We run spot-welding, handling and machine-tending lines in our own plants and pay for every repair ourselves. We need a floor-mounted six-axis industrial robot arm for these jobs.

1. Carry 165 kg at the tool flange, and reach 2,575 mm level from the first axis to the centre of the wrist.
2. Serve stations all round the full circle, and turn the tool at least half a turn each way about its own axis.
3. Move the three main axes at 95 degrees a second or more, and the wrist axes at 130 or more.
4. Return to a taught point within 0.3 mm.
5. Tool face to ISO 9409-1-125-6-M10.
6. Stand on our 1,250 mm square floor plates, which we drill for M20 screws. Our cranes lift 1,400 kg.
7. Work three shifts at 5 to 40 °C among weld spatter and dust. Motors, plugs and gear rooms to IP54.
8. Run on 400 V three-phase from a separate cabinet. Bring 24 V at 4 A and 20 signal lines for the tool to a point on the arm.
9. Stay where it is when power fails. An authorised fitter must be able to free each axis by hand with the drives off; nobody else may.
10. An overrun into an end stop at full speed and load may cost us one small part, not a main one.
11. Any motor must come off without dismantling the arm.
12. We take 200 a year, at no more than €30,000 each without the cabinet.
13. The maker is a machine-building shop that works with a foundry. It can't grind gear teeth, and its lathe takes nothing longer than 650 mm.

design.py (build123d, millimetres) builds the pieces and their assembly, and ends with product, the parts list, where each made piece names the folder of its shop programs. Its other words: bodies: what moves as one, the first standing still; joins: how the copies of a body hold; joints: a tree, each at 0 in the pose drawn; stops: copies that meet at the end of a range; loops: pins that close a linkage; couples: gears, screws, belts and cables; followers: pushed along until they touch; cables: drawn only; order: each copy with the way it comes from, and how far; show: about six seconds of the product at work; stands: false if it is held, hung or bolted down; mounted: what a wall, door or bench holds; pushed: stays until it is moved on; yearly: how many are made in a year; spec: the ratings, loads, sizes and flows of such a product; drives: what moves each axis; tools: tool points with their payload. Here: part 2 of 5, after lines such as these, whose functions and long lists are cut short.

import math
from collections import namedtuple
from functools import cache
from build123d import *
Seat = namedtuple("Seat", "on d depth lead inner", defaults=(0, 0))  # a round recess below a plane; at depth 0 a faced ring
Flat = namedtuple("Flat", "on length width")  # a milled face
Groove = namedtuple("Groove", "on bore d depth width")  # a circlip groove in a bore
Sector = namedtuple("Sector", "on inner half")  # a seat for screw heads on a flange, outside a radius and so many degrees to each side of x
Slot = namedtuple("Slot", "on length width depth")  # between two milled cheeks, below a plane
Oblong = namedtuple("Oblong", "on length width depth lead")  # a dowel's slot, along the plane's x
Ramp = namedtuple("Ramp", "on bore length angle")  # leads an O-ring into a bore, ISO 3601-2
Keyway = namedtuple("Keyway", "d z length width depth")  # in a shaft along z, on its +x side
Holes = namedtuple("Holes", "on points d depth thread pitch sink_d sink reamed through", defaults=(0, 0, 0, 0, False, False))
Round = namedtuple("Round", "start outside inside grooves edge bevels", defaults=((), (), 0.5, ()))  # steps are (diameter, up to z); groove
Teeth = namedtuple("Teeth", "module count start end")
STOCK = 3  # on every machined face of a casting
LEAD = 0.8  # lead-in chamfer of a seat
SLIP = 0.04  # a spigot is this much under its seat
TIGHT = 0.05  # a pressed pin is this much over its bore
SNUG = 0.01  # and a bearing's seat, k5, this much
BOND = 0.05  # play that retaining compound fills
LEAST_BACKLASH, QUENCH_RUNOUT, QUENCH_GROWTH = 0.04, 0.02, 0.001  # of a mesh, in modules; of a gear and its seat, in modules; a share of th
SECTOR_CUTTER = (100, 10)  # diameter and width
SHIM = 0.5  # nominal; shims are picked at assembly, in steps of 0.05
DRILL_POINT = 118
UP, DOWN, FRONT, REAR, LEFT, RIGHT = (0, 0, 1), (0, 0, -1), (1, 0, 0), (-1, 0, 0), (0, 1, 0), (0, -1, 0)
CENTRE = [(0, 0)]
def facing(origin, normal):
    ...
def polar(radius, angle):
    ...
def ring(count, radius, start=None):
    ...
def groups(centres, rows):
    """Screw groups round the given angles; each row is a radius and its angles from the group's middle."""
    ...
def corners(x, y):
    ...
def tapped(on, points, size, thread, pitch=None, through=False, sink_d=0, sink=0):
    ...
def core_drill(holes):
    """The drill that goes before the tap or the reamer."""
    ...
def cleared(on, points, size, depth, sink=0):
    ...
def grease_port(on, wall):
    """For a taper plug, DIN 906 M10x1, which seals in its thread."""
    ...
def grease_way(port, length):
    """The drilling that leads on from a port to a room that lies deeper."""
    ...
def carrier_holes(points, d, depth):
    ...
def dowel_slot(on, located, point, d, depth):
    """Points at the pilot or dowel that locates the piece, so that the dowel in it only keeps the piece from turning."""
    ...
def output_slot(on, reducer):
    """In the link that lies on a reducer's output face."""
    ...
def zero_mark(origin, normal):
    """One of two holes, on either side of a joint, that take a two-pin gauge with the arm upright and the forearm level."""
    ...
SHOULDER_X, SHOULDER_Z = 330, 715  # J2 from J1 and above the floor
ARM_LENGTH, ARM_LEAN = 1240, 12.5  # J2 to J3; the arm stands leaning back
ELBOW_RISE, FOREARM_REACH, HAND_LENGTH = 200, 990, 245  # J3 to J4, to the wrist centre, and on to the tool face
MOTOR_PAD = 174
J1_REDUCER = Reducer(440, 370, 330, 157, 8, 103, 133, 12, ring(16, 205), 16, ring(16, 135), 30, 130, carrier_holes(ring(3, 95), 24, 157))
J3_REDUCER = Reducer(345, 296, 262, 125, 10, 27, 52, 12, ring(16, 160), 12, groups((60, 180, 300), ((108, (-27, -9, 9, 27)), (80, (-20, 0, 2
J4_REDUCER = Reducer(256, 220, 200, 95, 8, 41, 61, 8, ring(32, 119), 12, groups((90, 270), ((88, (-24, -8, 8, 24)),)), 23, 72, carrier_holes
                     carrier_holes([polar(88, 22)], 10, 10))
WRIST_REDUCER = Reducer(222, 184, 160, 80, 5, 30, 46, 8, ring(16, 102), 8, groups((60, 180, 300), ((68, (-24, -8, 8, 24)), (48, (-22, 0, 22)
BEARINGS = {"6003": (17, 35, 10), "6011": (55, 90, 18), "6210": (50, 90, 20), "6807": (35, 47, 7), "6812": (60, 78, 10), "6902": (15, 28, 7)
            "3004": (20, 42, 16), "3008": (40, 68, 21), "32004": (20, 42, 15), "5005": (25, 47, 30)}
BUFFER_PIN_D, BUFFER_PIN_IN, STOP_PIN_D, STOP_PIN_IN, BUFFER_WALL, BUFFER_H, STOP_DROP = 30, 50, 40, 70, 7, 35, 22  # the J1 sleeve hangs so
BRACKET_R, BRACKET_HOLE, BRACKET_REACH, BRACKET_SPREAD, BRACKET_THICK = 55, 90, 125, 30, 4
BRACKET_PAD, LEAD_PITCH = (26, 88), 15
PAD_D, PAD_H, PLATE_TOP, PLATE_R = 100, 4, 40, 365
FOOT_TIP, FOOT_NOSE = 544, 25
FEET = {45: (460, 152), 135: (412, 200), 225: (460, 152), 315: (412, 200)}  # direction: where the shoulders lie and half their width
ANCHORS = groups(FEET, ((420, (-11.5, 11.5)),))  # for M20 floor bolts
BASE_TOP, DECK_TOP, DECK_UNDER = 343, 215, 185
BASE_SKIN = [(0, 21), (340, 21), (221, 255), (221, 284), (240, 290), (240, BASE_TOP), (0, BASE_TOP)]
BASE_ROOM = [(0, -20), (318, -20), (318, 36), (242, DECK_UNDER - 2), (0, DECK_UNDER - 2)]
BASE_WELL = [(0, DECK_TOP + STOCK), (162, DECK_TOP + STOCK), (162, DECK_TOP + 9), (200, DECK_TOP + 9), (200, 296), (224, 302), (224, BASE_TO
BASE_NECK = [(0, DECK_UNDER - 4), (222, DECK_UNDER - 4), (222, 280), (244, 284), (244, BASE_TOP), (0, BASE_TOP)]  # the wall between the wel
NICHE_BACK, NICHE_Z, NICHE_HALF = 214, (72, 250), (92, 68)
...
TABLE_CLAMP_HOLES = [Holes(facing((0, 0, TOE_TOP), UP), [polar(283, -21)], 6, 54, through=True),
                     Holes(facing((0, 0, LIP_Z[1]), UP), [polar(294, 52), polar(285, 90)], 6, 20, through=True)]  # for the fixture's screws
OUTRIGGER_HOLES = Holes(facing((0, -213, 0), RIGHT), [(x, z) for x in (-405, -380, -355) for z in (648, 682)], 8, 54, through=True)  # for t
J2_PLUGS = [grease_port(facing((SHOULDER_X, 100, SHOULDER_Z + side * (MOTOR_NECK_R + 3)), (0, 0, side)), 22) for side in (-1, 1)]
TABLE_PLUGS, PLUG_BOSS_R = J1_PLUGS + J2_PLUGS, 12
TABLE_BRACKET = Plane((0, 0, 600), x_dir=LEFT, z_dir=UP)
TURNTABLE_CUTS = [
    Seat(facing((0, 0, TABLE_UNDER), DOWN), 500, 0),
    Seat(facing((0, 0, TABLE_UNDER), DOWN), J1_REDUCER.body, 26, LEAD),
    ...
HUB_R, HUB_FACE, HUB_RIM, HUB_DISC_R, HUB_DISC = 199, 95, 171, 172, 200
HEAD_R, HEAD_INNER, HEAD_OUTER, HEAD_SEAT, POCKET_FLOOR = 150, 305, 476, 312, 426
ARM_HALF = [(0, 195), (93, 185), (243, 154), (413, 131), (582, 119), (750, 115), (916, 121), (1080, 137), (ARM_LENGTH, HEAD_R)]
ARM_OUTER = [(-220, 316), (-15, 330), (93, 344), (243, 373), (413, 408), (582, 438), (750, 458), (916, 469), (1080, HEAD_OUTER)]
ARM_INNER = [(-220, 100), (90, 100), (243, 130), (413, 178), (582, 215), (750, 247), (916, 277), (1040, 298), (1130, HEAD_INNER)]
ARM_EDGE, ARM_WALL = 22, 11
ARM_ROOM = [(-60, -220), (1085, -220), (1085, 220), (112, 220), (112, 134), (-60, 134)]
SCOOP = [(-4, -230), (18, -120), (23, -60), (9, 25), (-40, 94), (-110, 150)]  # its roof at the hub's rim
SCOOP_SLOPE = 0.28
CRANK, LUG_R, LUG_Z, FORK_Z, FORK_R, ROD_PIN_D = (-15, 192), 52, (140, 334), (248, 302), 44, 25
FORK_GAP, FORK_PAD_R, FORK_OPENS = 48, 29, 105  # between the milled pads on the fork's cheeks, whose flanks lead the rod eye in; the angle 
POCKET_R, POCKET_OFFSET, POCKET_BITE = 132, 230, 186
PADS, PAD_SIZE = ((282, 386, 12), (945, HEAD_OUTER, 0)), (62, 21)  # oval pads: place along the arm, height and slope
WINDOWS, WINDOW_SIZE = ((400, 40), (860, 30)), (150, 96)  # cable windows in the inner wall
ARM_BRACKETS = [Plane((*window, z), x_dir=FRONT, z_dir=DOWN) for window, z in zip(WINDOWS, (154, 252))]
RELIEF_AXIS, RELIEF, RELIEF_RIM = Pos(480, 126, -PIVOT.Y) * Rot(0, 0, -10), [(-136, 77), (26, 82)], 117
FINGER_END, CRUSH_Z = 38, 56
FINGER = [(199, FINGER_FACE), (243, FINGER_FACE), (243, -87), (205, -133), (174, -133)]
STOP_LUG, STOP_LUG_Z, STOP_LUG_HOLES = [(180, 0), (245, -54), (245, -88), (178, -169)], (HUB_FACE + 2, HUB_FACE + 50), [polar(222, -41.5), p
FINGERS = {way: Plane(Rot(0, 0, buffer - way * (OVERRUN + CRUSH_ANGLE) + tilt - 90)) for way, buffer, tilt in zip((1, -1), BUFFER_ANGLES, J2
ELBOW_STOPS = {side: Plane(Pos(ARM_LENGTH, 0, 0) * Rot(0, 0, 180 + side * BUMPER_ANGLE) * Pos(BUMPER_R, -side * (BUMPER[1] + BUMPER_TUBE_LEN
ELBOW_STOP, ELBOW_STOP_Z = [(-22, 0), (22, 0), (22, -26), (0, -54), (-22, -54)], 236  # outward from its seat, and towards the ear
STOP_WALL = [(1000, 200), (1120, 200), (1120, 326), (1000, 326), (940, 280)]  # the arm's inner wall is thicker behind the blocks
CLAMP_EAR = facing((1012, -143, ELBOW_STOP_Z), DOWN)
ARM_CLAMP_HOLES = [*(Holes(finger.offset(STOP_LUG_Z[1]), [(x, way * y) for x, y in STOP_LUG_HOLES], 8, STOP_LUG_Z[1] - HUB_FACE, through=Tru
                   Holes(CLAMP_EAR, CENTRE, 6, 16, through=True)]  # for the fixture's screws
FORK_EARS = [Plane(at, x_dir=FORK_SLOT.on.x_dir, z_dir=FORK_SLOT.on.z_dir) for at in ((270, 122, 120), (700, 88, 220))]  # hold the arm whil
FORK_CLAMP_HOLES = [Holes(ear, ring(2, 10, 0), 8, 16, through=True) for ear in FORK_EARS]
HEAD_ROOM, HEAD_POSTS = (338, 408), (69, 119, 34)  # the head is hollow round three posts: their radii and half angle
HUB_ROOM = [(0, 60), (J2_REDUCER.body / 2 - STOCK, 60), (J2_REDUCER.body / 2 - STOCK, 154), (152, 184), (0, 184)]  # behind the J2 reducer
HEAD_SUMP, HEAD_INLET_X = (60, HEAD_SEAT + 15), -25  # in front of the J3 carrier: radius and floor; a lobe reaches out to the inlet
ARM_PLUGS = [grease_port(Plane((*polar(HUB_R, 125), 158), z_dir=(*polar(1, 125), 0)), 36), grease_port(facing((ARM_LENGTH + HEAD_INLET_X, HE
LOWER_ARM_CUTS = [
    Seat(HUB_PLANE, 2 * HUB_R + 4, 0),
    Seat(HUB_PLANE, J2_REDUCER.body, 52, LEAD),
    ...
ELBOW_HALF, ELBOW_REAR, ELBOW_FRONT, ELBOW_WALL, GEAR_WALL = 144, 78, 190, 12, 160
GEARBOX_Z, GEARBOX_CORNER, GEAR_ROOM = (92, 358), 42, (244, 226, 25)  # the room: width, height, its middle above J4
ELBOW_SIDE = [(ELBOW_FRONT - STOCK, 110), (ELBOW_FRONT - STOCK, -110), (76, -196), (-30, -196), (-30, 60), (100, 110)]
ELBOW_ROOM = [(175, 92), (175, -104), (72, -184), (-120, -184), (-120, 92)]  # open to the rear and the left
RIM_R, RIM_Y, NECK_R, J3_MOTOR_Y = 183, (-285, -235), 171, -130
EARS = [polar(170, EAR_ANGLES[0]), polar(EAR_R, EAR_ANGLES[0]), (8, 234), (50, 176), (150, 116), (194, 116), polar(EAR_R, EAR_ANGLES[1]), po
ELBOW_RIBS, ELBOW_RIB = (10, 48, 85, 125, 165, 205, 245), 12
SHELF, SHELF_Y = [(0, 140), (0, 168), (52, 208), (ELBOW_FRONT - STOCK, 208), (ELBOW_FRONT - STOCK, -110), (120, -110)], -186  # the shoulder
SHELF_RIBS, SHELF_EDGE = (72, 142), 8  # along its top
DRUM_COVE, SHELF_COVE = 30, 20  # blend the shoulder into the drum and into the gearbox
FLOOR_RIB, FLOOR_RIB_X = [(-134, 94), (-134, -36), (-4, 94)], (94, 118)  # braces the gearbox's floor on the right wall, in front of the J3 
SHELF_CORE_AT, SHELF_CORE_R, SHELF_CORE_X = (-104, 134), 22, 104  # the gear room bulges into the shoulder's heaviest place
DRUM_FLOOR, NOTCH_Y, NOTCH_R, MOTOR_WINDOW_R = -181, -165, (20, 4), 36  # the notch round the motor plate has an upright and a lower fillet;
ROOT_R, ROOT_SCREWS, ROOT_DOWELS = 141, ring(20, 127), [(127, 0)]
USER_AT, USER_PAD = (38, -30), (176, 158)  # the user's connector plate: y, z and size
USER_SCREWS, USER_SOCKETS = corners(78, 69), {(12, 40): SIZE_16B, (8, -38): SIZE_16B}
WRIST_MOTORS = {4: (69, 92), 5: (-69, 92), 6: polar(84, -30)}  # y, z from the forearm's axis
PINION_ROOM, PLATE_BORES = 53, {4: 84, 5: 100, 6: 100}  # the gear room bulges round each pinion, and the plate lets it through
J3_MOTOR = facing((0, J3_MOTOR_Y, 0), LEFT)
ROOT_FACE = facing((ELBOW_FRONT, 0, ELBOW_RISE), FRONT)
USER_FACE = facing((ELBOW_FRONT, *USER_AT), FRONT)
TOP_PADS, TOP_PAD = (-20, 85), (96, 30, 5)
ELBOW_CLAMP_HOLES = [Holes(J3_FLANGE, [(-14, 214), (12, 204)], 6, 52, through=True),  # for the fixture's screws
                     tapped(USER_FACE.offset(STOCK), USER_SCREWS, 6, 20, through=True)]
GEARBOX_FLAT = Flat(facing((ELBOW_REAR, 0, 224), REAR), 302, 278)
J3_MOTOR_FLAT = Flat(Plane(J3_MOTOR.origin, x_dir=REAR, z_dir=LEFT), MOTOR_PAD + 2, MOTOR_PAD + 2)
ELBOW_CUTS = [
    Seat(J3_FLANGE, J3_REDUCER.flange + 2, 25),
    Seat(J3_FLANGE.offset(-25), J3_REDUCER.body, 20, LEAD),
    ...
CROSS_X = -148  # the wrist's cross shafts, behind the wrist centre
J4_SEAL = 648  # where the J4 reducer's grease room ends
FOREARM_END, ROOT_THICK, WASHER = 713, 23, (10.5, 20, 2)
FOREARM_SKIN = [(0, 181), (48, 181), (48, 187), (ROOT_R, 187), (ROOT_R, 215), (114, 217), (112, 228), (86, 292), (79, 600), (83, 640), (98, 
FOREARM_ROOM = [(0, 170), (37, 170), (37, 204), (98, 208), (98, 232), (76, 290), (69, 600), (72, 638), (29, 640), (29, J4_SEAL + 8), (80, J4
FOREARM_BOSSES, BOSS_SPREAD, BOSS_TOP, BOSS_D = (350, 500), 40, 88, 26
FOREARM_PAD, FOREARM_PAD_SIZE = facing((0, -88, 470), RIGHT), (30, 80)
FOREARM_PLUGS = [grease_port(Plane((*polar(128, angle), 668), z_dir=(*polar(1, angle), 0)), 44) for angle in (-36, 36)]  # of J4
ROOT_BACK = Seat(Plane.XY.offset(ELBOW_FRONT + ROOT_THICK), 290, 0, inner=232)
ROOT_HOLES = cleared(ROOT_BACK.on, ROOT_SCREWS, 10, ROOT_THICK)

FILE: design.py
FOREARM_CUTS = [
    Seat(facing((0, 0, ELBOW_FRONT), DOWN), 290, 0, inner=BEARINGS["6011"][1] - SLIP),
    Seat(facing((0, 0, ELBOW_FRONT - 6), DOWN), 110, 0),
    Seat(Plane.XY.offset(FOREARM_END), 264, 0),
    Seat(Plane.XY.offset(FOREARM_END), J4_REDUCER.body, 37, LEAD),
    ROOT_HOLES,
    Seat(Plane.XY.offset(J4_SEAL + 8), 72, 8, LEAD),
    Seat(Plane.XY.offset(J4_SEAL), 64, 10),
    tapped(Plane.XY.offset(FOREARM_END), J4_REDUCER.points, 8, 23),
    dowel_slot(facing((0, 0, ELBOW_FRONT), DOWN), *CENTRE, *ROOT_DOWELS, 8, 11),
    *FOREARM_PLUGS,
    zero_mark((128, 0, 700), FRONT),
    *(tapped(facing((0, BOSS_TOP, z), LEFT), [(-BOSS_SPREAD, 0), (BOSS_SPREAD, 0)], 8, 12) for z in FOREARM_BOSSES),
]

# ---------------------------------------------------------------- wrist: x forward from the wrist centre

WRIST_REAR, WRIST_SEAT, WRIST_FLANGE, WRIST_FLANGE_R = -222, -216, -192, 106
NECK_HALF, NECK_ROOM, J5_INSIDE, RIGHT_FACE, J5_OUTPUT_Y, LEG_INSIDE, LEG_FACE = 52, 44, -46, -92, -160, 50, 80
J5_FACE = J5_OUTPUT_Y + WRIST_REDUCER.back
# The two gear trains lie between these distances from the middle. Their cast walls stand 4 off whatever turns, and are machined where they come closer
TRAIN_FLOOR, TRAIN_ROOF, CAP_BORE, CAP_TOP = 59, 83, 62, -105
# Each cross shaft runs between two taper rollers; these are the backs of their cups. A shim behind the outer cup takes up their play, and one behind each mitre sets its mesh
TAPERS, TAPER_D, TAPER_LEDGE, IDLER_SEAT, INPUT_BEARING = (47, 94), BEARINGS["32004"][1] - SNUG, 36, 62, 50
# The cap's O-ring passes the wider mouth and the circlip's groove untouched, and is squeezed on a ramp behind them
CAP_MOUTH = Seat(facing((CROSS_X, CAP_TOP, 0), RIGHT), 65, 5, 0.5)
CAP_GROOVE, CAP_RAMP = Groove(CAP_MOUTH.on, CAP_MOUTH.d, 68, CAP_MOUTH.depth, 2.65), Ramp(CAP_MOUTH.on.offset(-CAP_MOUTH.depth), CAP_BORE, 2.5, 20)
IDLER_X = CROSS_X / 2
RIGHT_LEG = {-J5_INSIDE + 1: 64, -RIGHT_FACE - 1: 75}  # its radius at the idler grows outward, where the hand leaves room
LEG = [(CROSS_X + 6, 48), (IDLER_X, 65), (0, 56)]  # circles along the left leg: x, radius
LEG_ROOM = [(CROSS_X, 28), (IDLER_X, 53), (0, 43)]
COVER_THICK = 20
COVER_SCREWS = [(x, side * z) for x, z in ((-163, 36), (-120, 48), (-74, 59), (18, 46)) for side in (1, -1)]
COVER_DOWELS = [(-35, 54.5), (-35, -54.5)]
J5_SEAT, LEG_PLANE = facing((0, J5_FACE, 0), RIGHT), facing((0, LEG_FACE, 0), LEFT)
WRIST_GRIP = 17
WRIST_HOLES = cleared(facing((WRIST_SEAT + WRIST_GRIP, 0, 0), FRONT), J4_REDUCER.out_points, 12, WRIST_GRIP + 2)
WRIST_SECTORS = [Sector(Plane(WRIST_HOLES.on.origin, x_dir=way, z_dir=FRONT), 77, 24) for way in (UP, DOWN)]
J4_CHANNEL = [(52, WRIST_REAR), (72, WRIST_REAR), (70, WRIST_SEAT + 9), (54, WRIST_SEAT + 9)]  # gathers the grease that has passed through the J4 reducer
J4_OUTLET = grease_port(Plane((WRIST_SEAT + 9, *polar(WRIST_FLANGE_R, -22)), z_dir=(0, *polar(1, -22))), 11)
# Grease goes in and out at the neck's mitres, the J5 reducer, the left train, the hand's mitres and the J6 reducer; the open taper rollers join these rooms
WRIST_PLUGS = [grease_port(facing((CROSS_X, 0, -NECK_HALF - 4), DOWN), 16), grease_port(Plane(Pos(CROSS_X, 0, 0) * Rot(0, 35, 0)).offset(NECK_HALF), 12),
               *(grease_port(Plane(Pos(0, -69, 0) * Rot(0, angle, 0)).offset(WRIST_REDUCER.flange / 2), 26) for angle in (20, 160)), J4_OUTLET]
COVER_PLUGS = [grease_port(facing((*point, COVER_THICK), UP), COVER_THICK) for point in ((-115, 31), (-30, -36))]
# The hand's second support is a trunnion that is piloted, sealed and screwed in the left leg. Its bearing sits on a shoulder in the hand, behind a lip seal.
# At J4's peak torque it takes 7.8 kN, or 185 N m at its flange, which seven screws keep shut up to 700
TRUNNION_PILOT, TRUNNION_SEAT, TRUNNION_FLANGE, HAND_BEARING, J5_SEAL = 62, TRAIN_FLOOR - 2, (82, 62), 28.5, (60, 80, 8)
TRUNNION = Round(29, [(BEARINGS["6812"][0] - 2 * SNUG, LEG_INSIDE - 0.5), (TRUNNION_PILOT - 2 * SNUG, TRUNNION_SEAT), TRUNNION_FLANGE], [(TAPER_LEDGE, TAPERS[0]), (TAPER_D - SNUG, TRUNNION_FLANGE[1])],
                 [(58.9, 52, 54.6)], 0.8)
TRUNNION_HOLES = cleared(Plane.XY.offset(TRUNNION_FLANGE[1]), ring(8, 36, -135)[:7], 5, TRUNNION_FLANGE[1] - TRUNNION_SEAT)  # the idler runs over the eighth place
WRIST_GATE = facing((WRIST_REAR, 0, 72), REAR)  # a pad for the sprue, which is milled away
WRIST_BODY_CUTS = [
    Seat(facing((WRIST_REAR, 0, 0), REAR), 220, 0),
    Seat(facing((WRIST_REAR, 0, 0), REAR), J4_REDUCER.output, WRIST_SEAT - WRIST_REAR, LEAD),
    Seat(facing((WRIST_SEAT, 0, 0), REAR), BEARINGS["6210"][1], 20, LEAD),
    Seat(facing((WRIST_SEAT + 20, 0, 0), REAR), 83, 34),  # lets the J5 mitres in
    Seat(J5_SEAT, WRIST_REDUCER.flange + 3, 0),
    Seat(J5_SEAT, WRIST_REDUCER.body, WRIST_REDUCER.length - WRIST_REDUCER.back + 1, LEAD),
    CAP_MOUTH,
    Seat(CAP_RAMP.on, CAP_BORE, -CAP_TOP - CAP_MOUTH.depth - TRAIN_FLOOR - 2),
    CAP_RAMP,
    CAP_GROOVE,
    Flat(facing((-62, LEG_FACE, 0), LEFT), 258, 144),
    Seat(facing((CROSS_X, LEG_FACE, 0), LEFT), 64, LEG_FACE - TRAIN_FLOOR - 2),
    Seat(facing((0, TRAIN_FLOOR, 0), LEFT), TRUNNION_FLANGE[0] + 2, TRAIN_FLOOR - TRUNNION_SEAT),
    Seat(facing((0, TRUNNION_SEAT, 0), LEFT), TRUNNION_PILOT, TRUNNION_SEAT - LEG_INSIDE + 1, LEAD),
    tapped(facing((0, TRUNNION_SEAT, 0), LEFT), TRUNNION_HOLES.points, 5, TRUNNION_SEAT - LEG_INSIDE, through=True),
    *(Seat(facing((CROSS_X, side * (TRAIN_FLOOR + 2), 0), (0, side, 0)), TAPER_D, TRAIN_FLOOR + 2 - TAPERS[0], 0.5) for side in (1, -1)),
    *(Seat(facing((CROSS_X, side * TAPERS[0], 0), (0, side, 0)), TAPER_LEDGE, 5) for side in (1, -1)),
    Seat(facing((0, -TRAIN_FLOOR, 0), RIGHT), BEARINGS["6003"][1], TRAIN_FLOOR - INPUT_BEARING, 0.5),
    Seat(facing((0, -INPUT_BEARING, 0), RIGHT), 31, 1),
    *(Seat(facing((IDLER_X, side * IDLER_SEAT, 0), (0, side, 0)), 30, 0) for side in (1, -1)),
    *(Holes(facing((IDLER_X, side * IDLER_SEAT, 0), (0, side, 0)), CENTRE, 16, 18, reamed=True, through=True) for side in (1, -1)),
    *WRIST_SECTORS,
    WRIST_HOLES,
    output_slot(facing((WRIST_SEAT, 0, 0), REAR), J4_REDUCER),
    tapped(J5_SEAT, WRIST_REDUCER.points, 8, 17),
    tapped(LEG_PLANE, COVER_SCREWS, 6, 13),
    Holes(LEG_PLANE, COVER_DOWELS, 5, 10, reamed=True),
    grease_way(J4_OUTLET, 40),
    *WRIST_PLUGS,
    zero_mark((WRIST_FLANGE - 14, WRIST_FLANGE_R, 0), LEFT),
    zero_mark((0, J5_FACE + 12, -WRIST_REDUCER.flange / 2), DOWN),
]
COVER_INSIDE, CUP_DEPTH = facing((0, 0, 0), DOWN), TAPERS[1] + SHIM - LEG_FACE
CUP_D = BEARINGS["32004"][1]  # H7: the shimmed cups slide in cap and cover, which go on and come off by hand
COVER_HOLES = cleared(Plane.XY.offset(COVER_THICK), COVER_SCREWS, 6, COVER_THICK)
WRIST_COVER_CUTS = [
    *(Seat(facing((x, 0, 0), DOWN), CUP_D, CUP_DEPTH, 0.5) for x in (CROSS_X, 0)),
    *(Seat(facing((x, 0, CUP_DEPTH), DOWN), TAPER_LEDGE, 1) for x in (CROSS_X, 0)),
    COVER_HOLES,
    Holes(COVER_INSIDE, COVER_DOWELS[:1], 5, 9, reamed=True),
    dowel_slot(COVER_INSIDE, *COVER_DOWELS, 5, 9),
    *COVER_PLUGS,
]
# Wrist trains, z outward from the wrist's middle plane. J5's carries 17 N m, 44 at its peak, and J6's 10 and 26. The play of their teeth is 0.6 and 0.9 minutes at the joints
TRAIN_TEETH, IDLER_TEETH = Teeth(2, 28, 63, 77), Teeth(2, 46, 63, 77)
CROSS_SHAFT = Round(19, [(20 - BOND, TAPERS[0]), (20 + SNUG, TAPERS[0] + 15), (26, 63), (60, 77), (26, TAPERS[1] - 15), (20 + SNUG, TAPERS[1])])
J5_INPUT = Round(INPUT_BEARING, [(17 + SNUG, INPUT_BEARING + 10), (22, 63), (60, 77), (26, 79), (20 - BOND, 116)])
HAND_TAPERS, HAND_FLOOR = (TAPERS[0], 100), 107
J6_INPUT = Round(19, [(20 - BOND, HAND_TAPERS[0]), (20 + SNUG, HAND_TAPERS[0] + 15), (25, HAND_TAPERS[1] - 15), (20 + SNUG, HAND_TAPERS[1]), (20 - SLIP, 181)])
CROSS_KEYWAY, J5_KEYWAY, J6_KEYWAY = Keyway(20, 33.5, 25, 6, 3.5), Keyway(20, 98, 32, 6, 3.5), Keyway(20, 163, 32, 6, 3.5)
IDLER = Round(IDLER_SEAT, [(56, 63), (96, 77), (56, 79)], [(BEARINGS["3004"][1] - SNUG, IDLER_SEAT + 16), (38, 79)])
IDLER_PIN = Round(LEG_INSIDE, [(16 + TIGHT / 2, IDLER_SEAT), (20 - SNUG, IDLER_SEAT + 16), (26, LEG_FACE - 0.5)])
BEARING_CAP = Round(LEG_FACE, [(CAP_BORE - SLIP, 100)], [(CUP_D, TAPERS[1] + SHIM), (TAPER_LEDGE, TAPERS[1] + 1.5), (0, 100)], [(58.9, 86, 88.6)])
# The shop has no bevel generator: a gear cutter makes the mitre gears to these drawings, erodes their keyways, and laps them in pairs
MITRE_MODULE, MITRE_FACE, MITRE_HUB = 2.5, 10, [(32, TAPERS[0] - SHIM)]

HAND_SIDE, HAND_HUB_R, J6_FACE = (-42, 47), 48, 179
HAND_SKIN = [(0, 0), (41, 0), (41, 70), (56, 94), (104, 131), (111, 140), (111, J6_FACE + STOCK), (0, J6_FACE + STOCK)]
HAND_ROOM, HAND_WALL = [(0, HAND_FLOOR), (52, HAND_FLOOR), (89, 136), (89, 200), (0, 200)], 8
HAND_PAD, HAND_PAD_HALF, SWING_R = (124, 176), 66, 116
HAND_PLUGS = [grease_port(facing((0, 0, -HAND_HUB_R), DOWN), 18), *(grease_port(Plane(Rot(angle, 0, 0) * Plane((118, 87, 0), z_dir=(-48, 37, 0)).location), 16) for angle in (-40, 40))]
TONGUE_SCREWS = [(x, side * z) for x in (140, 163) for z in (26, 52) for side in (1, -1)]
TONGUE_DOWELS = [(151, 0)]
J6_SEAT, PAD_PLANE = facing((J6_FACE, 0, 0), FRONT), facing((0, J5_OUTPUT_Y, 0), RIGHT)
HAND_CUTS = [
    Seat(J6_SEAT, 230, 0),
    Seat(J6_SEAT, WRIST_REDUCER.body, WRIST_REDUCER.length - WRIST_REDUCER.back + 1, LEAD),
    Seat(facing((HAND_FLOOR, 0, 0), FRONT), TAPER_D, HAND_FLOOR - HAND_TAPERS[0], 0.5),
    Seat(facing((HAND_TAPERS[0], 0, 0), FRONT), TAPER_LEDGE, 6),
    Groove(facing((HAND_FLOOR, 0, 0), FRONT), TAPER_D, 44.5, HAND_FLOOR - HAND_TAPERS[1] - SHIM, 1.85),
    Seat(facing((0, HAND_SIDE[1], 0), LEFT), J5_SEAL[1], J5_SEAL[2], LEAD),
    Seat(facing((0, HAND_SIDE[1] - J5_SEAL[2], 0), LEFT), BEARINGS["6812"][1] - SNUG, HAND_SIDE[1] - J5_SEAL[2] - HAND_BEARING, 0.3),
    Seat(facing((0, HAND_BEARING, 0), LEFT), 73, 2),
    Flat(facing((150, J5_OUTPUT_Y, 0), RIGHT), 64, 144),
    tapped(J6_SEAT, WRIST_REDUCER.points, 8, 17),
    tapped(PAD_PLANE, TONGUE_SCREWS, 10, 18),
    Holes(PAD_PLANE, TONGUE_DOWELS, 10, 16, reamed=True),
]
HAND_MARK = zero_mark((J6_FACE - 14, 0, -WRIST_REDUCER.flange / 2), DOWN)
SIDE_R, SIDE_THICK, SIDE_END, SIDE_HALF, SIDE_DRAFT = 93, 18, 190, 68, 2  # the side plate lies on the J5 output face, z outward
TONGUE_THICK, SIDE_STEP = 15, 112  # beyond this radius it is thinner
SIDE_TOP = Plane.XY.offset(SIDE_THICK)
SIDE_HOLES, TONGUE_HOLES = cleared(SIDE_TOP, WRIST_REDUCER.out_points, 8, SIDE_THICK + 1, 6), cleared(Plane.XY.offset(TONGUE_THICK), TONGUE_SCREWS, 10, TONGUE_THICK + 1, 5)
SIDE_PLATE_CUTS = [Flat(facing((140, 0, 0), DOWN), 110, 170), Seat(facing((0, 0, -4), DOWN), WRIST_REDUCER.output, 4, LEAD), SIDE_HOLES, TONGUE_HOLES,
                   dowel_slot(facing((0, 0, 0), DOWN), *CENTRE, *TONGUE_DOWELS, 10, 9)]
SIDE_MARK = zero_mark((0, 0.4 - SIDE_R, 8), RIGHT)
# Tool flange to ISO 9409-1-125-6-M10: six M10 and a 10 H7 dowel hole on 125, pilot 80 H7, spigot 160 h8
J6_OUTPUT_X, TOOL_THICK, TOOL_CIRCLE = 225, 20, 62.5
TOOL_FLANGE = Round(-4, [(180, 12), (160 - SLIP, TOOL_THICK)], [(WRIST_REDUCER.output, 0), (0, 12), (80, TOOL_THICK)], edge=1)
TOOL_FACE = Plane.XY.offset(TOOL_THICK)
TOOL_POINTS = groups((0, 60, 120, 180, 240, 300), ((68, (-14, 14)),))
J6_REDUCER = WRIST_REDUCER._replace(out_points=TOOL_POINTS, dowels=carrier_holes([polar(50, 180)], 8, 10))  # the dowel lets the flange go on one way only
TOOL_HOLES = cleared(TOOL_FACE, TOOL_POINTS, 8, TOOL_THICK, 9)
TOOL_FLANGE_CUTS = [TOOL_HOLES, tapped(TOOL_FACE, ring(6, TOOL_CIRCLE), 10, TOOL_THICK, through=True), Holes(TOOL_FACE, [polar(TOOL_CIRCLE, 0)], 10, 13, reamed=True),
                    dowel_slot(TOOL_FACE, *CENTRE, *J6_REDUCER.dowels.points, J6_REDUCER.dowels.d, TOOL_THICK + 1)]
TOOL_MARK = zero_mark((0, -90, 5), RIGHT)

# ---------------------------------------------------------------- modelling helpers, used inside a BuildPart


def outline(points, on=Plane.XY, radius=0):
    with BuildSketch(on) as sketch:
        with BuildLine():
            Polyline(points, close=True)
        make_face()
        if radius:
            fillet(sketch.vertices(), radius)
    return sketch.sketch


def spin(points, on=Plane.XY, mode=Mode.ADD, radius=0):
    """Revolves (radius, height) points about the plane's normal, with the corners rounded where they have room."""
    with BuildSketch(Plane(on.origin, x_dir=on.x_dir, z_dir=-on.y_dir)) as sketch:
        with BuildLine():
            Polyline(points, close=True)
        make_face()
        for before, point, after in zip(points[-1:] + points, points, points[1:] + points):
            if radius and point[0] > 0 and min(math.dist(before, point), math.dist(point, after)) > 2.2 * radius:
                fillet(sketch.vertices().sort_by_distance((*point, 0))[0], radius)
    revolve(sketch.sketch, Axis(on.origin, on.z_dir), mode=mode)


def disc(radius, low, high, on=Plane.XY, mode=Mode.ADD, edge=0):
    spin([(0, low), (radius, low), (radius, high), (0, high)], on, mode, edge)


def slab(length, width, low, high, on=Plane.XY, radius=0, mode=Mode.ADD):
    extrude(outline(corners(length / 2, width / 2), on.offset(low), radius), high - low, dir=on.z_dir, mode=mode)


def prism(points, low, high, on=Plane.XY, radius=0, mode=Mode.ADD):
    extrude(outline(points, on.offset(low), radius), high - low, dir=on.z_dir, mode=mode)


def cove(corner, ways, radius, on=Plane.XY):
    """The section of a fillet in a square inside corner, whose walls run these ways along x and y."""
    with BuildSketch(on) as sketch:
        with Locations(corner):
            Rectangle(radius, radius, align=[Align.MIN if way > 0 else Align.MAX for way in ways])
            with Locations(Vector(ways) * radius):
                Circle(radius, mode=Mode.SUBTRACT)
    return sketch.sketch


def hull(circles, on=Plane.XY):
    """The outline drawn tight round circles (x, radius) that lie in a row."""
    with BuildSketch(on) as sketch:
        for (x0, r0), (x1, r1) in zip(circles, circles[1:]):
            angle = math.degrees(math.acos((r0 - r1) / (x1 - x0)))
            (a, b), (c, d) = polar(r0, angle), polar(r1, angle)
            with BuildLine():
                Line((x0 + a, b), (x1 + c, d))
                ThreePointArc((x1 + c, d), (x1 + r1, 0), (x1 + c, -d))
                Line((x1 + c, -d), (x0 + a, -b))
                ThreePointArc((x0 + a, -b), (x0 - r0, 0), (x0 + a, b))
            make_face()
    return sketch.sketch


def hole_section(holes):
    """Counterbore, thread at its major diameter, core hole and drill point."""
    core = core_drill(holes) / 2
    points = [(0, 1), (holes.sink_d / 2, 1), (holes.sink_d / 2, -holes.sink), (holes.d / 2, -holes.sink)] if holes.sink else [(0, 1), (holes.d / 2, 1)]
    if holes.through:
        return points + [(holes.d / 2, -holes.depth), (0, -holes.depth)]
    if holes.thread or holes.reamed:
        points += [(radius, -(holes.thread or holes.depth)) for radius in (holes.d / 2, core)]
    return points + [(core, -holes.depth)] * (not holes.reamed) + [(0, -holes.depth - core / math.tan(math.radians(DRILL_POINT / 2)))]


def seat_section(seat):
    r, above = seat.d / 2, 4 * STOCK if seat.depth == 0 else 0
    mouth = [(r + seat.lead, 0), (r, -seat.lead)] if seat.lead else [(r, above)]
    return [(seat.inner / 2, above), *mouth, (r, -seat.depth), (seat.inner / 2, -seat.depth)]


def sector_plan(sector):
    with BuildSketch(sector.on) as plan:
        SlotArc(Edge.make_circle(sector.inner + SECTOR_CUTTER[0] / 2, start_angle=-sector.half, end_angle=sector.half), SECTOR_CUTTER[0])
    return plan.sketch


def removed(cut):
    """The solids that a cut takes away."""
    with BuildPart() as room:
        if isinstance(cut, Seat):
            spin(seat_section(cut), cut.on)
        elif isinstance(cut, Flat):
            slab(cut.length, cut.width, 0, STOCK + 1, cut.on)
        elif isinstance(cut, Groove):
            disc(cut.d / 2, -cut.depth, cut.width - cut.depth, cut.on)
        elif isinstance(cut, Sector):
            extrude(sector_plan(cut), SECTOR_CUTTER[1], dir=cut.on.z_dir)
        elif isinstance(cut, Slot):
            slab(cut.length, cut.width, -cut.depth, 0, cut.on)
        elif isinstance(cut, Oblong):
            with BuildSketch(cut.on):
                SlotOverall(cut.length, cut.width)
            extrude(amount=-cut.depth)
            with BuildSketch(cut.on):
                SlotOverall(cut.length + 2 * cut.lead, cut.width + 2 * cut.lead)
            extrude(amount=-cut.lead, taper=45)
        elif isinstance(cut, Ramp):
            spin([(0, 0), (cut.bore / 2 + cut.length * math.tan(math.radians(cut.angle)), 0), (cut.bore / 2, -cut.length), (0, -cut.length)], cut.on)
        elif isinstance(cut, Keyway):
            with BuildSketch(Plane((cut.d / 2 - cut.depth, 0, cut.z), x_dir=UP, z_dir=FRONT)):
                SlotOverall(cut.length, cut.width)
            extrude(amount=cut.depth + 1)
        else:
            spin(hole_section(cut))
    return [cut.on.location * Pos(point) * room.solid() for point in cut.points] if isinstance(cut, Holes) else [room.solid()]


def machine(cuts):
    """Takes the listed faces, seats, grooves, keyways and holes out of the part being built."""
    for holes in (False, True):
        if rooms := [room for cut in cuts if isinstance(cut, Holes) == holes for room in removed(cut)]:
            add(rooms, mode=Mode.SUBTRACT)


def stepped(start, steps, edge, sign, bevels=()):
    """(radius, z) along the outside (sign 1) or the bore (sign -1) of a turned piece, with its open corners chamfered."""
    points, ends = [], [start] + [z for _, z in steps]
    for k, (d, z) in enumerate(steps):
        for neighbour, at, way in ((k - 1, ends[k], 1), (k + 1, z, -1)):
            rise = sign * (d - steps[neighbour][0]) / 2 if 0 <= neighbour < len(steps) else 2 * edge
            size = 0 if not d or rise <= 0.2 else bevels[at] if at in bevels else min(edge, rise / 2, (z - ends[k]) / 3)
            points += [(d / 2 - sign * size, at), (d / 2, at + way * size)][::way] if size else [(d / 2, at)]
    return points


def turn(piece):
    """Revolves a turned piece about z and sinks its grooves."""
    end = piece.outside[-1][1]
    spin(stepped(piece.start, piece.outside, piece.edge, 1, piece.bevels) + stepped(piece.start, piece.inside or [(0, end)], piece.edge, -1)[::-1])
    for floor, low, high in piece.grooves:
        mouth = groove_mouth(piece, floor, low, high)
        beyond = mouth / 2 + math.copysign(0.5, mouth - floor)
        spin([(floor / 2, low), (beyond, low), (beyond, high), (floor / 2, high)], mode=Mode.SUBTRACT)


def groove_mouth(piece, floor, low, high):
    """The diameter, outside or in the bore, that a groove is sunk from."""
    sides = [next(d for d, z in steps if z >= (low + high) / 2) for steps in (piece.outside, piece.inside) if steps]
    return min(sides, key=lambda d: abs(d - floor))


def flank(module, count, backlash):
    """(radius, half the tooth's angle) from root to tip of a 20 degree involute tooth."""
    pitch, pressure = module * count / 2, math.radians(20)
    base, root, tip = pitch * math.cos(pressure), pitch - 1.25 * module, pitch + module
    involute = lambda r: math.tan(a := math.acos(min(base / r, 1))) - a
    half = lambda r: math.degrees((math.pi * module / 2 - backlash) / (2 * pitch) + involute(pitch) - involute(r))
    low = max(base, root)
    return [(r, half(r)) for r in ([root] if root < base else []) + [low, (low + tip) / 2, tip]]


def root_diameter(teeth):
    return teeth.module * (teeth.count - 2.5)


def thinning(teeth):
    """What a spur gear's teeth are hobbed thin: 0.32 in the J1 mesh, 0.21 behind the elbow and 0.19 in the wrist, of which the quench leaves 0.12, 0.08 and 0.08 at the least."""
    swell = teeth.module * (QUENCH_GROWTH * teeth.count / 2 + QUENCH_RUNOUT)
    return round(LEAST_BACKLASH * teeth.module / 2 + 2 * math.tan(math.radians(20)) * swell, 2)


def toothed_ring(teeth):
    """The rim of a spur gear; a tooth lies on +x."""
    side, step, edges = flank(teeth.module, teeth.count, thinning(teeth)), 360 / teeth.count, []
    for k in range(teeth.count):
        rising, falling = ([polar(r, k * step + way * a) for r, a in side] for way in (-1, 1))
        edges += [Edge.make_three_point_arc(*points[-3:]) for points in (rising, falling)]
        edges += [Edge.make_line(*points[:2]) for points in (rising, falling) if len(points) > 3]
        edges += [Edge.make_line(rising[-1], falling[-1]), Edge.make_line(falling[0], polar(side[0][0], (k + 1) * step - side[0][1]))]
    return Pos(0, 0, teeth.start) * Face(Wire(edges), [Wire.make_circle(root_diameter(teeth) / 2 - 3)])


def broach(bore, key, low, high):
    slab(bore / 2 + key.hub, key.width, low, high, facing(((bore / 2 + key.hub) / 2, 0, 0), UP), mode=Mode.SUBTRACT)


ACROSS = facing((0, 0, 0), RIGHT)  # sketches on it are (x, z); its heights count towards -y
ALONG = facing((0, 0, 0), FRONT)  # sketches on it are (y, z); its heights are x

# ---------------------------------------------------------------- castings


def bracket_pad(bracket, height):
    slab(*BRACKET_PAD, -height, 0, Plane(bracket.location * Pos(BRACKET_REACH, 0)), 10)


def base_plan():
    with BuildSketch(Plane.XY.offset(PAD_H)) as plan:
        Circle(PLATE_R)
        for angle, (shoulder, half) in FEET.items():
            foot = [(200, half), (shoulder, half), (FOOT_TIP, FOOT_NOSE), (FOOT_TIP, -FOOT_NOSE), (shoulder, -half), (200, -half)]
            add(outline(foot[::-1], radius=16), rotation=angle)
    return plan.sketch


@cache
def base_casting():
    box = facing(((BOX_REAR + BOX_FRONT) / 2, 0, 0), UP)
    niche = [(side * half, z) for side in (1, -1) for half, z in list(zip(NICHE_HALF, NICHE_Z))[::side]]
    with BuildPart() as box_room:
        prism([(BOX_REAR + 18, 24), (-200, 24), (-200, BOX_TOP - BOX_WALL), (BOX_REAR + 18, BOX_TOP - BOX_WALL)], BOX_WALL - BOX_WIDTH / 2, BOX_WIDTH / 2 - BOX_WALL, ACROSS, 8)
        spin(BASE_NECK, mode=Mode.SUBTRACT)
    with BuildPart() as room:
        spin(BASE_ROOM, radius=8)
        prism([(y + math.copysign(14, y), z - 14) for y, z in niche], NICHE_BACK - 14, 400, ALONG, 20, Mode.SUBTRACT)
        for angle in FEET:
            rib = [(BASE_RIB_FROM, DECK_UNDER + 5), (285, PAD_H + 10), (340, PAD_H + 10), (340, DECK_UNDER + 5)]
            prism(rib, -BASE_RIB / 2, BASE_RIB / 2, Plane(Rot(0, 0, angle) * ACROSS.location), mode=Mode.SUBTRACT)
        add(box_room.part)
        slab(HATCH_W, HATCH_H, -30, 10, HATCH, 14)
        slab(HATCH_W + 10, INLET[0] + 8, -30, 10, Plane(HATCH.location * Pos(0, POWER_INLET[1])), 4)  # clears the connectors' outer screws
    with BuildPart() as base:
        extrude(base_plan(), PLATE_TOP - PAD_H)
        fillet(base.edges().group_by(Axis.Z)[-1], 5)
        spin(BASE_SKIN, radius=4)
        slab(BOX_FRONT - BOX_REAR, BOX_WIDTH, PAD_H + 6, BOX_TOP, box, 12)
        for side in (1, -1):
            slab(*BOX_RIB[:2], side * (BOX_WIDTH / 2 + BOX_RIB[2]), side * (BOX_WIDTH / 2 - 4), Plane(ACROSS.location * Pos(BOX_RIB_AT) * Rot(0, 0, -BOX_RIB_SLOPE)), 8)
        for y in BOX_PADS:
            slab(*BOX_PAD[:2], -4, BOX_PAD[2], facing((BOX_REAR + BOX_PAD[0] / 2 + 2, y, BOX_TOP), UP), 5)
        for x, y in ANCHORS:
            disc(PAD_D / 2, -STOCK, PAD_H + 1, facing((x, y, 0), UP))
        prism(niche, NICHE_BACK, 400, ALONG, 14, Mode.SUBTRACT)
        add(room.part, mode=Mode.SUBTRACT)
        spin(BASE_WELL, mode=Mode.SUBTRACT, radius=4)
        spin(SUMP, mode=Mode.SUBTRACT, radius=4)
        slab(50, 16, SUMP[0][1] - 2, SUMP[2][1], facing((SUMP_LOBE - 25, 0, 0), UP), 7, Mode.SUBTRACT)
        disc(TUBE_D / 2 - STOCK, DECK_UNDER - 10, DECK_TOP + 10, mode=Mode.SUBTRACT)
        bracket_pad(BASE_BRACKET, 28)
        # the J1 stop: thick roof, boss and cheeks
        slab(*DOG_PAD[:2], -4 - DOG_PAD[2], -8, Plane(DOG_AT.location * Pos(41, 0)), 4)
        disc(DOG[0][1] - 2, DOG_BOSS_END, STOCK, DOG_AT)
        flank = DOG_SWING - math.degrees(math.asin((DOG[0][1] - DOG[1][1]) / DOG[1][0]))
        for side in (1, -1):
            slab(*CHEEK, -8, DOG_THICK, Plane(DOG_AT.location * Rot(0, 0, side * flank) * Pos(CHEEK_AT, side * (DOG[0][1] + CHEEK[1] / 2))), 5)
    return base.part

def make_base():
    with BuildPart() as base:
        add(base_casting())
        machine([BASE_CLAMP_HOLES, *BASE_CUTS])
    return base.part


def outrigger(rows, radius):
    """The balancer's bracket, or the pocket in it, lofted through upright sections."""
    with BuildPart() as bracket:
        loft([outline([(y0, z0), (y1, z0), (y1, z1), (y0, z1)], ALONG.offset(x), radius) for x, y0, y1, z0, z1 in rows])
    return bracket.part


@cache
def turntable_casting():
    dome, shoulder = facing((DOME_X, 0, 0), UP), facing((SHOULDER_X, 0, SHOULDER_Z), LEFT)
    with BuildPart() as rim_room:
        spin(RIM_ROOM, radius=4)
        for y in (DRUM_Y[0] + 10, DRUM_Y[1] - 10):
            slab(100, 20, 380, 420, facing((240, y, 0), UP), 8, Mode.SUBTRACT)
    with BuildPart() as toe:
        prism(TOE_PLAN, LIP_Z[0], TOE_TOP + max(TOE_COVES))
        prism(SHOULDER_WEB, -200, 200, ACROSS, mode=Mode.INTERSECT)
        for side, y, radius in zip((-1, 1), (DRUM_Y[0] + 0.5, DRUM_Y[1] - 2.5), TOE_COVES):
            prism([(y, TOE_TOP), (side * 300, TOE_TOP), (side * 300, 600), (y, 600)], 0, 400, ALONG, radius, Mode.SUBTRACT)
    with BuildPart() as table:
        prism(SHOULDER_WEB, -DRUM_Y[1] + 2, -DRUM_Y[0], ACROSS)
        add(toe.part)
        prism(WEB_ROOM, -WEB_ROOM_Y[1], -WEB_ROOM_Y[0], ACROSS, 14, Mode.SUBTRACT)
        disc(WEB_WINDOW_R, -30, 1, WEB_WINDOW, Mode.SUBTRACT)
        prism(GUSSET, -GUSSET_THICK / 2, GUSSET_THICK / 2, facing((*GUSSET_AT, 0), FRONT))
        spin(TABLE_SKIN, radius=6)
        spin(DOME_SKIN, dome, radius=6)
        prism([(-r, z) for r, z in DOME_RIB], DOME_X - DOME_RIB_THICK / 2, DOME_X + DOME_RIB_THICK / 2, ALONG)
        disc(LIP_R, *LIP_Z, facing((*LIP_AT, 0), UP), edge=4)
        slab(*REST_BOSS[:2], LIP_Z[0] + 1, LIP_Z[0] + REST_BOSS[2], facing((*REST_AT, 0), UP), 4)
        # shoulder: drum, stop lugs and the neck for the J2 motor
        spin([(0, DRUM_Y[0]), (DRUM_R, DRUM_Y[0]), (DRUM_R, DRUM_Y[1] - 8), (DRUM_R - 8, DRUM_Y[1]), (0, DRUM_Y[1])], shoulder)
        for seat, point in zip(BUFFER_SEATS, DRUM_CLAMP_HOLES.points):
            disc(BUFFER_EAR[0], -BUFFER_EAR[1], 0, seat.on)
            disc(CLAMP_TAIL[1], -CLAMP_TAIL[2], 0, Plane(DRUM_FACE.location * Pos(point)))
        disc(DRUM_R - 22, DRUM_WEB[1], DRUM_Y[1] + 30, shoulder, Mode.SUBTRACT, 8)
        disc(MOTOR_NECK_R, 0, J2_MOTOR_Y + STOCK, shoulder)
        for plug in J2_PLUGS:
            disc(PLUG_BOSS_R, -10, 0, plug.on)
        for x, z in BIG_MOTOR_SCREWS:
            disc(15, 0, J2_MOTOR_Y + STOCK, facing((SHOULDER_X + x, 0, SHOULDER_Z + z), LEFT))
        spin([(0, -50), (172, -50), (172, DRUM_Y[0] + 16), (152, DRUM_Y[0] + 16), (152, DRUM_WEB[0] - STOCK), (74, DRUM_WEB[0] - STOCK), (74, J2_MOTOR_Y - 16),
              (54, J2_MOTOR_Y - 16), (54, J2_MOTOR_Y + 10), (0, J2_MOTOR_Y + 10)], shoulder, Mode.SUBTRACT, 4)
        # balancer bracket
        add(outrigger(OUTRIGGER, 24))
        add(outrigger(OUTRIGGER_POCKET, 10), mode=Mode.SUBTRACT)
        slab(34, 22, 440, OUTRIGGER_DECK_Z[0] + 2, facing((OUTRIGGER[-1][0] + 10, OUTRIGGER_RIB_Y, 0), UP))
        prism(OUTRIGGER_DECK, *OUTRIGGER_DECK_Z)
        prism(BUTTRESS, -BUTTRESS_Y[1], -BUTTRESS_Y[0], ACROSS)
        disc(PIVOT_BOSS_R, *PIVOT_BOSS_Y, facing((PIVOT.X, 0, PIVOT.Z), LEFT), edge=10)
        disc(44, -20, STOCK, PIVOT_PLANE)
        disc(PIVOT_BOSS_R - 18, -220, -PIVOT_PIN_IN - 52, PIVOT_PLANE, Mode.SUBTRACT, 12)
        disc(PIVOT_PIN_D / 2 - STOCK, STOCK - PIVOT_PIN_IN, 10, PIVOT_PLANE, Mode.SUBTRACT)
        # pad for the J1 motor and the tube's seal, and the gear chamber under it
        slab(MOTOR_PAD, MOTOR_PAD, -110, STOCK, J1_MOTOR, 14)
        disc(64.5, 500, MOTOR_PAD_Z + STOCK)
        bracket_pad(TABLE_BRACKET, 115)
        spin(DOME_ROOM, dome, Mode.SUBTRACT, 6)
        add(rim_room.part, mode=Mode.SUBTRACT)
        disc(J1_REDUCER.body / 2 - STOCK, TABLE_UNDER - 20, 404, mode=Mode.SUBTRACT, edge=8)
        disc(STOP_BOSS[0], -STOP_BOSS[1], STOCK, STOP_FACE)
        disc(STOP_PIN_D / 2 - STOCK, STOCK - STOP_PIN_IN, 10, STOP_FACE, Mode.SUBTRACT)
        disc(PINION_BOSS[0], -PINION_BOSS[2], -30, J1_MOTOR)
        spin([(0, 10), (54, 10), (54, -16), (45, -26), (45, -PINION_BOSS[1]), (37, -PINION_BOSS[1]), (37, -100), (0, -100)], J1_MOTOR, Mode.SUBTRACT)
        disc(50, 480, MOTOR_PAD_Z + 10, mode=Mode.SUBTRACT)
    return table.part


def make_turntable():
    with BuildPart() as table:
        add(turntable_casting())
        machine([*TABLE_CLAMP_HOLES, DRUM_CLAMP_HOLES, OUTRIGGER_HOLES, *TURNTABLE_CUTS, STOP_SEAT])
    return table.part


def arm_body(wall):
    """The arm's box section, waisted in plan and swept outward; with a wall, the room inside it."""
    top = ARM_LENGTH + HEAD_R + 20
    with BuildPart() as body:
        with BuildSketch():
            with BuildLine():
                for side in (1, -1):
                    Spline([(x, side * (half - wall)) for x, half in ARM_HALF], tangents=[FRONT, FRONT])
                for (x, half), way in ((ARM_HALF[0], -1), (ARM_HALF[-1], 1)):
                    ThreePointArc((x, half - wall), (x + way * (half - wall), 0), (x, wall - half))
            make_face()
        extrude(amount=HEAD_OUTER + 20, dir=UP)
        with BuildSketch(Plane.XZ):
            with BuildLine():
                edges = [[(x, z + way * wall) for x, z in row] + [(top, row[-1][1] + way * wall)] for row, way in ((ARM_OUTER, -1), (ARM_INNER, 1))]
                for row in edges:
                    Spline(row[:-1], tangents=[FRONT, FRONT])
                    Line(row[-2:])
                Line(edges[0][0], edges[1][0])
                Line(edges[0][-1], edges[1][-1])
            make_face()
        extrude(amount=HUB_R + 20, both=True, mode=Mode.INTERSECT)
        fillet([edge for edge in body.edges() if edge.bounding_box().size.X > 5], ARM_EDGE - wall)
    return body.part


def scoop():
    """What is hollowed out of the arm's foot, over the hub."""
    with BuildPart() as hollow:
        with BuildSketch(Plane.XY.offset(HUB_RIM)):
            with BuildLine():
                Spline(SCOOP)
                Polyline(SCOOP[-1], (-110, 260), (-320, 260), (-320, SCOOP[0][1]), SCOOP[0])
            make_face()
        extrude(amount=200, dir=(SCOOP_SLOPE, 0, 1))
    return hollow.part


def relief(wall):
    with BuildPart() as hollow:
        with BuildSketch():
            add(hull([(x, radius + wall) for x, radius in RELIEF]))
            split(bisect_by=Plane.XZ, keep=Keep.BOTTOM)
        revolve(axis=Axis.X)
    return RELIEF_AXIS * hollow.part


def head_pocket():
    with BuildSketch() as pocket:
        Circle(POCKET_R)
        with Locations((POCKET_OFFSET, 0)):
            Circle(POCKET_BITE, mode=Mode.INTERSECT)
        fillet([corner for corner in pocket.vertices() if abs(corner.Y) > 1], 14)
    return pocket.sketch


def head_room():
    inner, outer, half = HEAD_POSTS
    with BuildSketch() as room:
        Circle(HEAD_R - ARM_WALL - 1)
        Rectangle(HEAD_R + 20, 100, align=(Align.MAX, Align.CENTER))
        for angle in (60, 180, 300):
            with BuildLine():
                arcs = [CenterArc((0, 0), radius, angle - half, 2 * half) for radius in (inner, outer)]
                for end in (0, 1):
                    Line(arcs[0] @ end, arcs[1] @ end)
            make_face(mode=Mode.SUBTRACT)
        fillet(room.vertices(), 8)
    return room.sketch


@cache
def lower_arm_casting():
    crank, head = facing((*CRANK, 0), UP), facing((ARM_LENGTH, 0, 0), UP)
    with BuildPart() as room:
        add(arm_body(ARM_WALL))
        prism(ARM_ROOM, 0, 500, mode=Mode.INTERSECT)
        prism(STOP_WALL, -HUB_R, HUB_R, ACROSS, mode=Mode.SUBTRACT)
        add(Pos(16, 8, 0) * scoop(), mode=Mode.SUBTRACT)
        disc(HUB_R + 2, 0, HUB_DISC + 2, mode=Mode.SUBTRACT)
        disc(LUG_R - 14, HUB_RIM + 8, FORK_Z[0] - 40, crank, edge=8)
        extrude(hull([(30, 16), (115, 22)], Plane((*CRANK, HUB_DISC - 4), x_dir=(1, -1, 0), z_dir=UP)), 26, dir=UP)
        spin([(r and r + ARM_WALL, z + ARM_WALL / 2) for r, z in HUB_ROOM[:3]] + [(r and r + ARM_WALL / 2, z + ARM_WALL) for r, z in HUB_ROOM[3:]], mode=Mode.SUBTRACT)
        for window in WINDOWS:
            slab(*WINDOW_SIZE, 100, 340, facing((*window, 0), UP), 44)
        add(relief(ARM_WALL), mode=Mode.SUBTRACT)
    with BuildPart() as bulge:
        add(relief(ARM_WALL))
        split(bisect_by=Plane.XZ.offset(-RELIEF_RIM))
    with BuildPart() as arm:
        add(arm_body(0))
        add(scoop(), mode=Mode.SUBTRACT)
        disc(HUB_R, HUB_FACE - STOCK, HUB_RIM + 1)
        disc(HUB_DISC_R, HUB_FACE, HUB_DISC, edge=5)
        # fork for the balancer's rod
        disc(LUG_R, *LUG_Z, crank, edge=8)
        extrude(hull([(0, FORK_R), (190, FORK_R + 1)], Plane((*CRANK, FORK_Z[0]), x_dir=(*polar(1, 20), 0), z_dir=UP)), FORK_Z[1] - FORK_Z[0], dir=UP, mode=Mode.SUBTRACT)
        prism([(CRANK[0], CRANK[1] - FORK_R + 1), (90, 280), (-160, 280), (-160, CRANK[1] - FORK_R - 30)], *FORK_Z, mode=Mode.SUBTRACT)
        pad = (FORK_Z[1] - FORK_Z[0] - FORK_GAP) / 2 + STOCK
        for z, way in zip(FORK_Z, (UP, DOWN)):
            spin([(0, -1), (FORK_PAD_R + 1, -1), (FORK_PAD_R - pad, pad), (0, pad)], facing((*CRANK, z), way))
        for x, z, slope in PADS:
            with BuildSketch(Plane(Pos(x, 0, z) * Rot(0, -slope, 0))):
                Ellipse(*PAD_SIZE[::-1])
            extrude(amount=-12)
        for way, finger in FINGERS.items():
            prism([(x, way * y) for x, y in FINGER], FINGER_END, HUB_FACE + 10, finger, 4)
        prism([tuple(finger.from_local_coords((x, way * y)))[:2] for way, finger in FINGERS.items() for x, y in STOP_LUG[::way]], *STOP_LUG_Z, radius=10)
        disc(PLUG_BOSS_R, -12, 0, ARM_PLUGS[1].on)
        for ear in FORK_EARS:
            slab(42, 44, -14, 0, Plane(ear.location * Pos(0, 10)), 10)
        for bracket in ARM_BRACKETS:
            bracket_pad(bracket, 70)
        add(bulge.part)
        add(relief(0), mode=Mode.SUBTRACT)
        add(room.part, mode=Mode.SUBTRACT)
        for side, block in ELBOW_STOPS.items():
            prism([(x, side * y) for x, y in ELBOW_STOP], ELBOW_STOP_Z, HEAD_INNER + 5, block, 2)
        slab(24, 92, -14, 0, Plane(CLAMP_EAR.location * Pos(0, -34)), 10)
        for angle in (60, 180, 300):
            extrude(head.offset(POCKET_FLOOR).location * Rot(0, 0, angle) * head_pocket(), 80, dir=UP, mode=Mode.SUBTRACT)
        disc(J3_REDUCER.output / 2 - STOCK, HEAD_INNER - 30, HEAD_SEAT - STOCK, head, Mode.SUBTRACT)
        extrude(head.offset(HEAD_ROOM[0]).location * head_room(), HEAD_ROOM[1] - HEAD_ROOM[0], dir=UP, mode=Mode.SUBTRACT)
        disc(32, HEAD_ROOM[0] + 1, HEAD_OUTER - 18, head, Mode.SUBTRACT, 10)
        disc(HEAD_SUMP[0], HEAD_INNER - 5, HEAD_SUMP[1], head, Mode.SUBTRACT, 4)
        disc(12, HEAD_INNER - 5, HEAD_SUMP[1] + 2, Plane(head.location * Pos(HEAD_INLET_X, HEAD_SUMP[0])), Mode.SUBTRACT, 3)
        spin(HUB_ROOM, mode=Mode.SUBTRACT, radius=6)
    return arm.part


def make_lower_arm():
    with BuildPart() as arm:
        add(lower_arm_casting())
        machine([*ARM_CLAMP_HOLES, *FORK_CLAMP_HOLES, *LOWER_ARM_CUTS])
    return arm.part


@cache
def elbow_casting():
    axis, low, high = facing((0, 0, 0), LEFT), *GEARBOX_Z
    with BuildPart() as coves:
        revolve(cove((NECK_R, SHELF_Y), (1, -1), DRUM_COVE), Axis.Y)
        prism(SHELF, 0, -RIM_Y[1], ACROSS, SHELF_EDGE, Mode.INTERSECT)
        extrude(cove((-ELBOW_HALF, SHELF[2][1]), (-1, 1), SHELF_COVE, ALONG.offset(SHELF_RIBS[0])), SHELF[3][0] - SHELF_EDGE - SHELF_RIBS[0], dir=FRONT)
        prism(FLOOR_RIB, *FLOOR_RIB_X, ALONG)
    with BuildPart() as notch:
        prism([(-200, NOTCH_Y), (ELBOW_REAR + 2, NOTCH_Y), (ELBOW_REAR + 2, 200), (-200, 200)], low - 8, high, radius=NOTCH_R[0])
        fillet(notch.edges().group_by(Axis.Z)[0], NOTCH_R[1])
    with BuildPart() as elbow:
        prism(ELBOW_SIDE, -ELBOW_HALF, ELBOW_HALF, ACROSS)
        prism(ELBOW_ROOM, -ELBOW_HALF + ELBOW_WALL, 2 - J3_MOTOR_Y, ACROSS, 10, Mode.SUBTRACT)
        prism([(-120, -160), (106, -120), (106, low), (-120, low)], -ELBOW_HALF - 1, 0, ACROSS, MOTOR_WINDOW_R, Mode.SUBTRACT)
        disc(NECK_R, RIM_Y[1] - 8, J3_MOTOR_Y - 2, axis, edge=6)
        slab(MOTOR_PAD, MOTOR_PAD, -10, STOCK, J3_MOTOR, 32)
        prism(SHELF, ELBOW_HALF - 6, -SHELF_Y, ACROSS, SHELF_EDGE)
        add(coves.part)
        add(notch.part, mode=Mode.SUBTRACT)
        with BuildSketch(ALONG.offset(ELBOW_REAR - STOCK)) as gearbox:
            with Locations((0, (low + high) / 2)):
                Rectangle(2 * ELBOW_HALF, high - low)
            fillet(gearbox.vertices().group_by(Axis.Y)[-1], GEARBOX_CORNER)
        extrude(amount=ELBOW_FRONT - ELBOW_REAR)
        for y in TOP_PADS:
            slab(*TOP_PAD[:2], -10, TOP_PAD[2], facing((135, y, high), UP), 8)
        disc(ROOT_R + 1, GEAR_WALL - ELBOW_FRONT, STOCK, ROOT_FACE)
        slab(*USER_PAD, -14, STOCK, USER_FACE, 10)
        # drum for the J3 reducer, with its stop ears and ribs
        disc(RIM_R, *RIM_Y, axis)
        prism(EARS, -RIM_Y[1], -RIM_Y[0], ACROSS, 6)
        for angle in ELBOW_RIBS:
            slab(36, ELBOW_RIB, 1 - NOTCH_Y if 60 < angle < 160 else ELBOW_HALF - 6, -RIM_Y[1] + 1, Plane(ACROSS.location * Rot(0, 0, angle) * Pos(RIM_R - 19, 0)), 5)
        for x in SHELF_RIBS:
            slab(ELBOW_RIB, NOTCH_Y - SHELF_Y, -4, 6, facing((x, (SHELF_Y + NOTCH_Y) / 2, SHELF[2][1]), UP), 3)
        spin([(0, RIM_Y[0] - 10), (170, RIM_Y[0] - 10), (170, RIM_Y[0] + 22), (145, RIM_Y[0] + 22), (145, RIM_Y[0] + 42), (150, RIM_Y[0] + 42), (150, DRUM_FLOOR), (84, DRUM_FLOOR), (66, -150),
              (54, -150), (54, J3_MOTOR_Y + 10), (0, J3_MOTOR_Y + 10)], axis, Mode.SUBTRACT, 4)
        slab(*GEAR_ROOM[:2], ELBOW_REAR - 10, GEAR_WALL, facing((0, 0, ELBOW_RISE + GEAR_ROOM[2]), FRONT), 36, Mode.SUBTRACT)
        for y, z in WRIST_MOTORS.values():
            disc(PINION_ROOM, ELBOW_REAR - 10, GEAR_WALL, facing((0, y, ELBOW_RISE + z), FRONT), Mode.SUBTRACT)
        disc(SHELF_CORE_R, SHELF_CORE_X, GEAR_WALL, facing((0, *SHELF_CORE_AT), FRONT), Mode.SUBTRACT, 8)
        disc(41, -40, 10, ROOT_FACE, Mode.SUBTRACT)
        for y, z in USER_SOCKETS:
            slab(*INLET_WINDOW, -30, 10, Plane(USER_FACE.location * Pos(y, z)), 5, Mode.SUBTRACT)
    return elbow.part


def make_elbow_housing():
    with BuildPart() as elbow:
        add(elbow_casting())
        machine([GEARBOX_FLAT, J3_MOTOR_FLAT, *ELBOW_CLAMP_HOLES, *ELBOW_CUTS])
    return elbow.part


@cache
def forearm_outside():
    with BuildPart() as forearm:
        spin(FOREARM_SKIN, radius=4)
        extrude(outline(corners(FOREARM_PAD_SIZE[0] / 2, FOREARM_PAD_SIZE[1] / 2), FOREARM_PAD, 6), 10, dir=LEFT, taper=-10)
        for z in FOREARM_BOSSES:
            for x in (-BOSS_SPREAD, BOSS_SPREAD):
                spin([(0, 44), (BOSS_D / 2 + 6, 44), (BOSS_D / 2, BOSS_TOP - 1.5), (BOSS_D / 2 - 1.5, BOSS_TOP), (0, BOSS_TOP)], facing((x, 0, z), LEFT))
    return forearm.part


@cache
def forearm_casting():
    with BuildPart() as forearm:
        add(forearm_outside())
        spin(FOREARM_ROOM, mode=Mode.SUBTRACT, radius=6)
    return forearm.part


def make_forearm():
    with BuildPart() as forearm:
        add(forearm_casting())
        machine([ROOT_BACK, *FOREARM_CUTS])
    return forearm.part
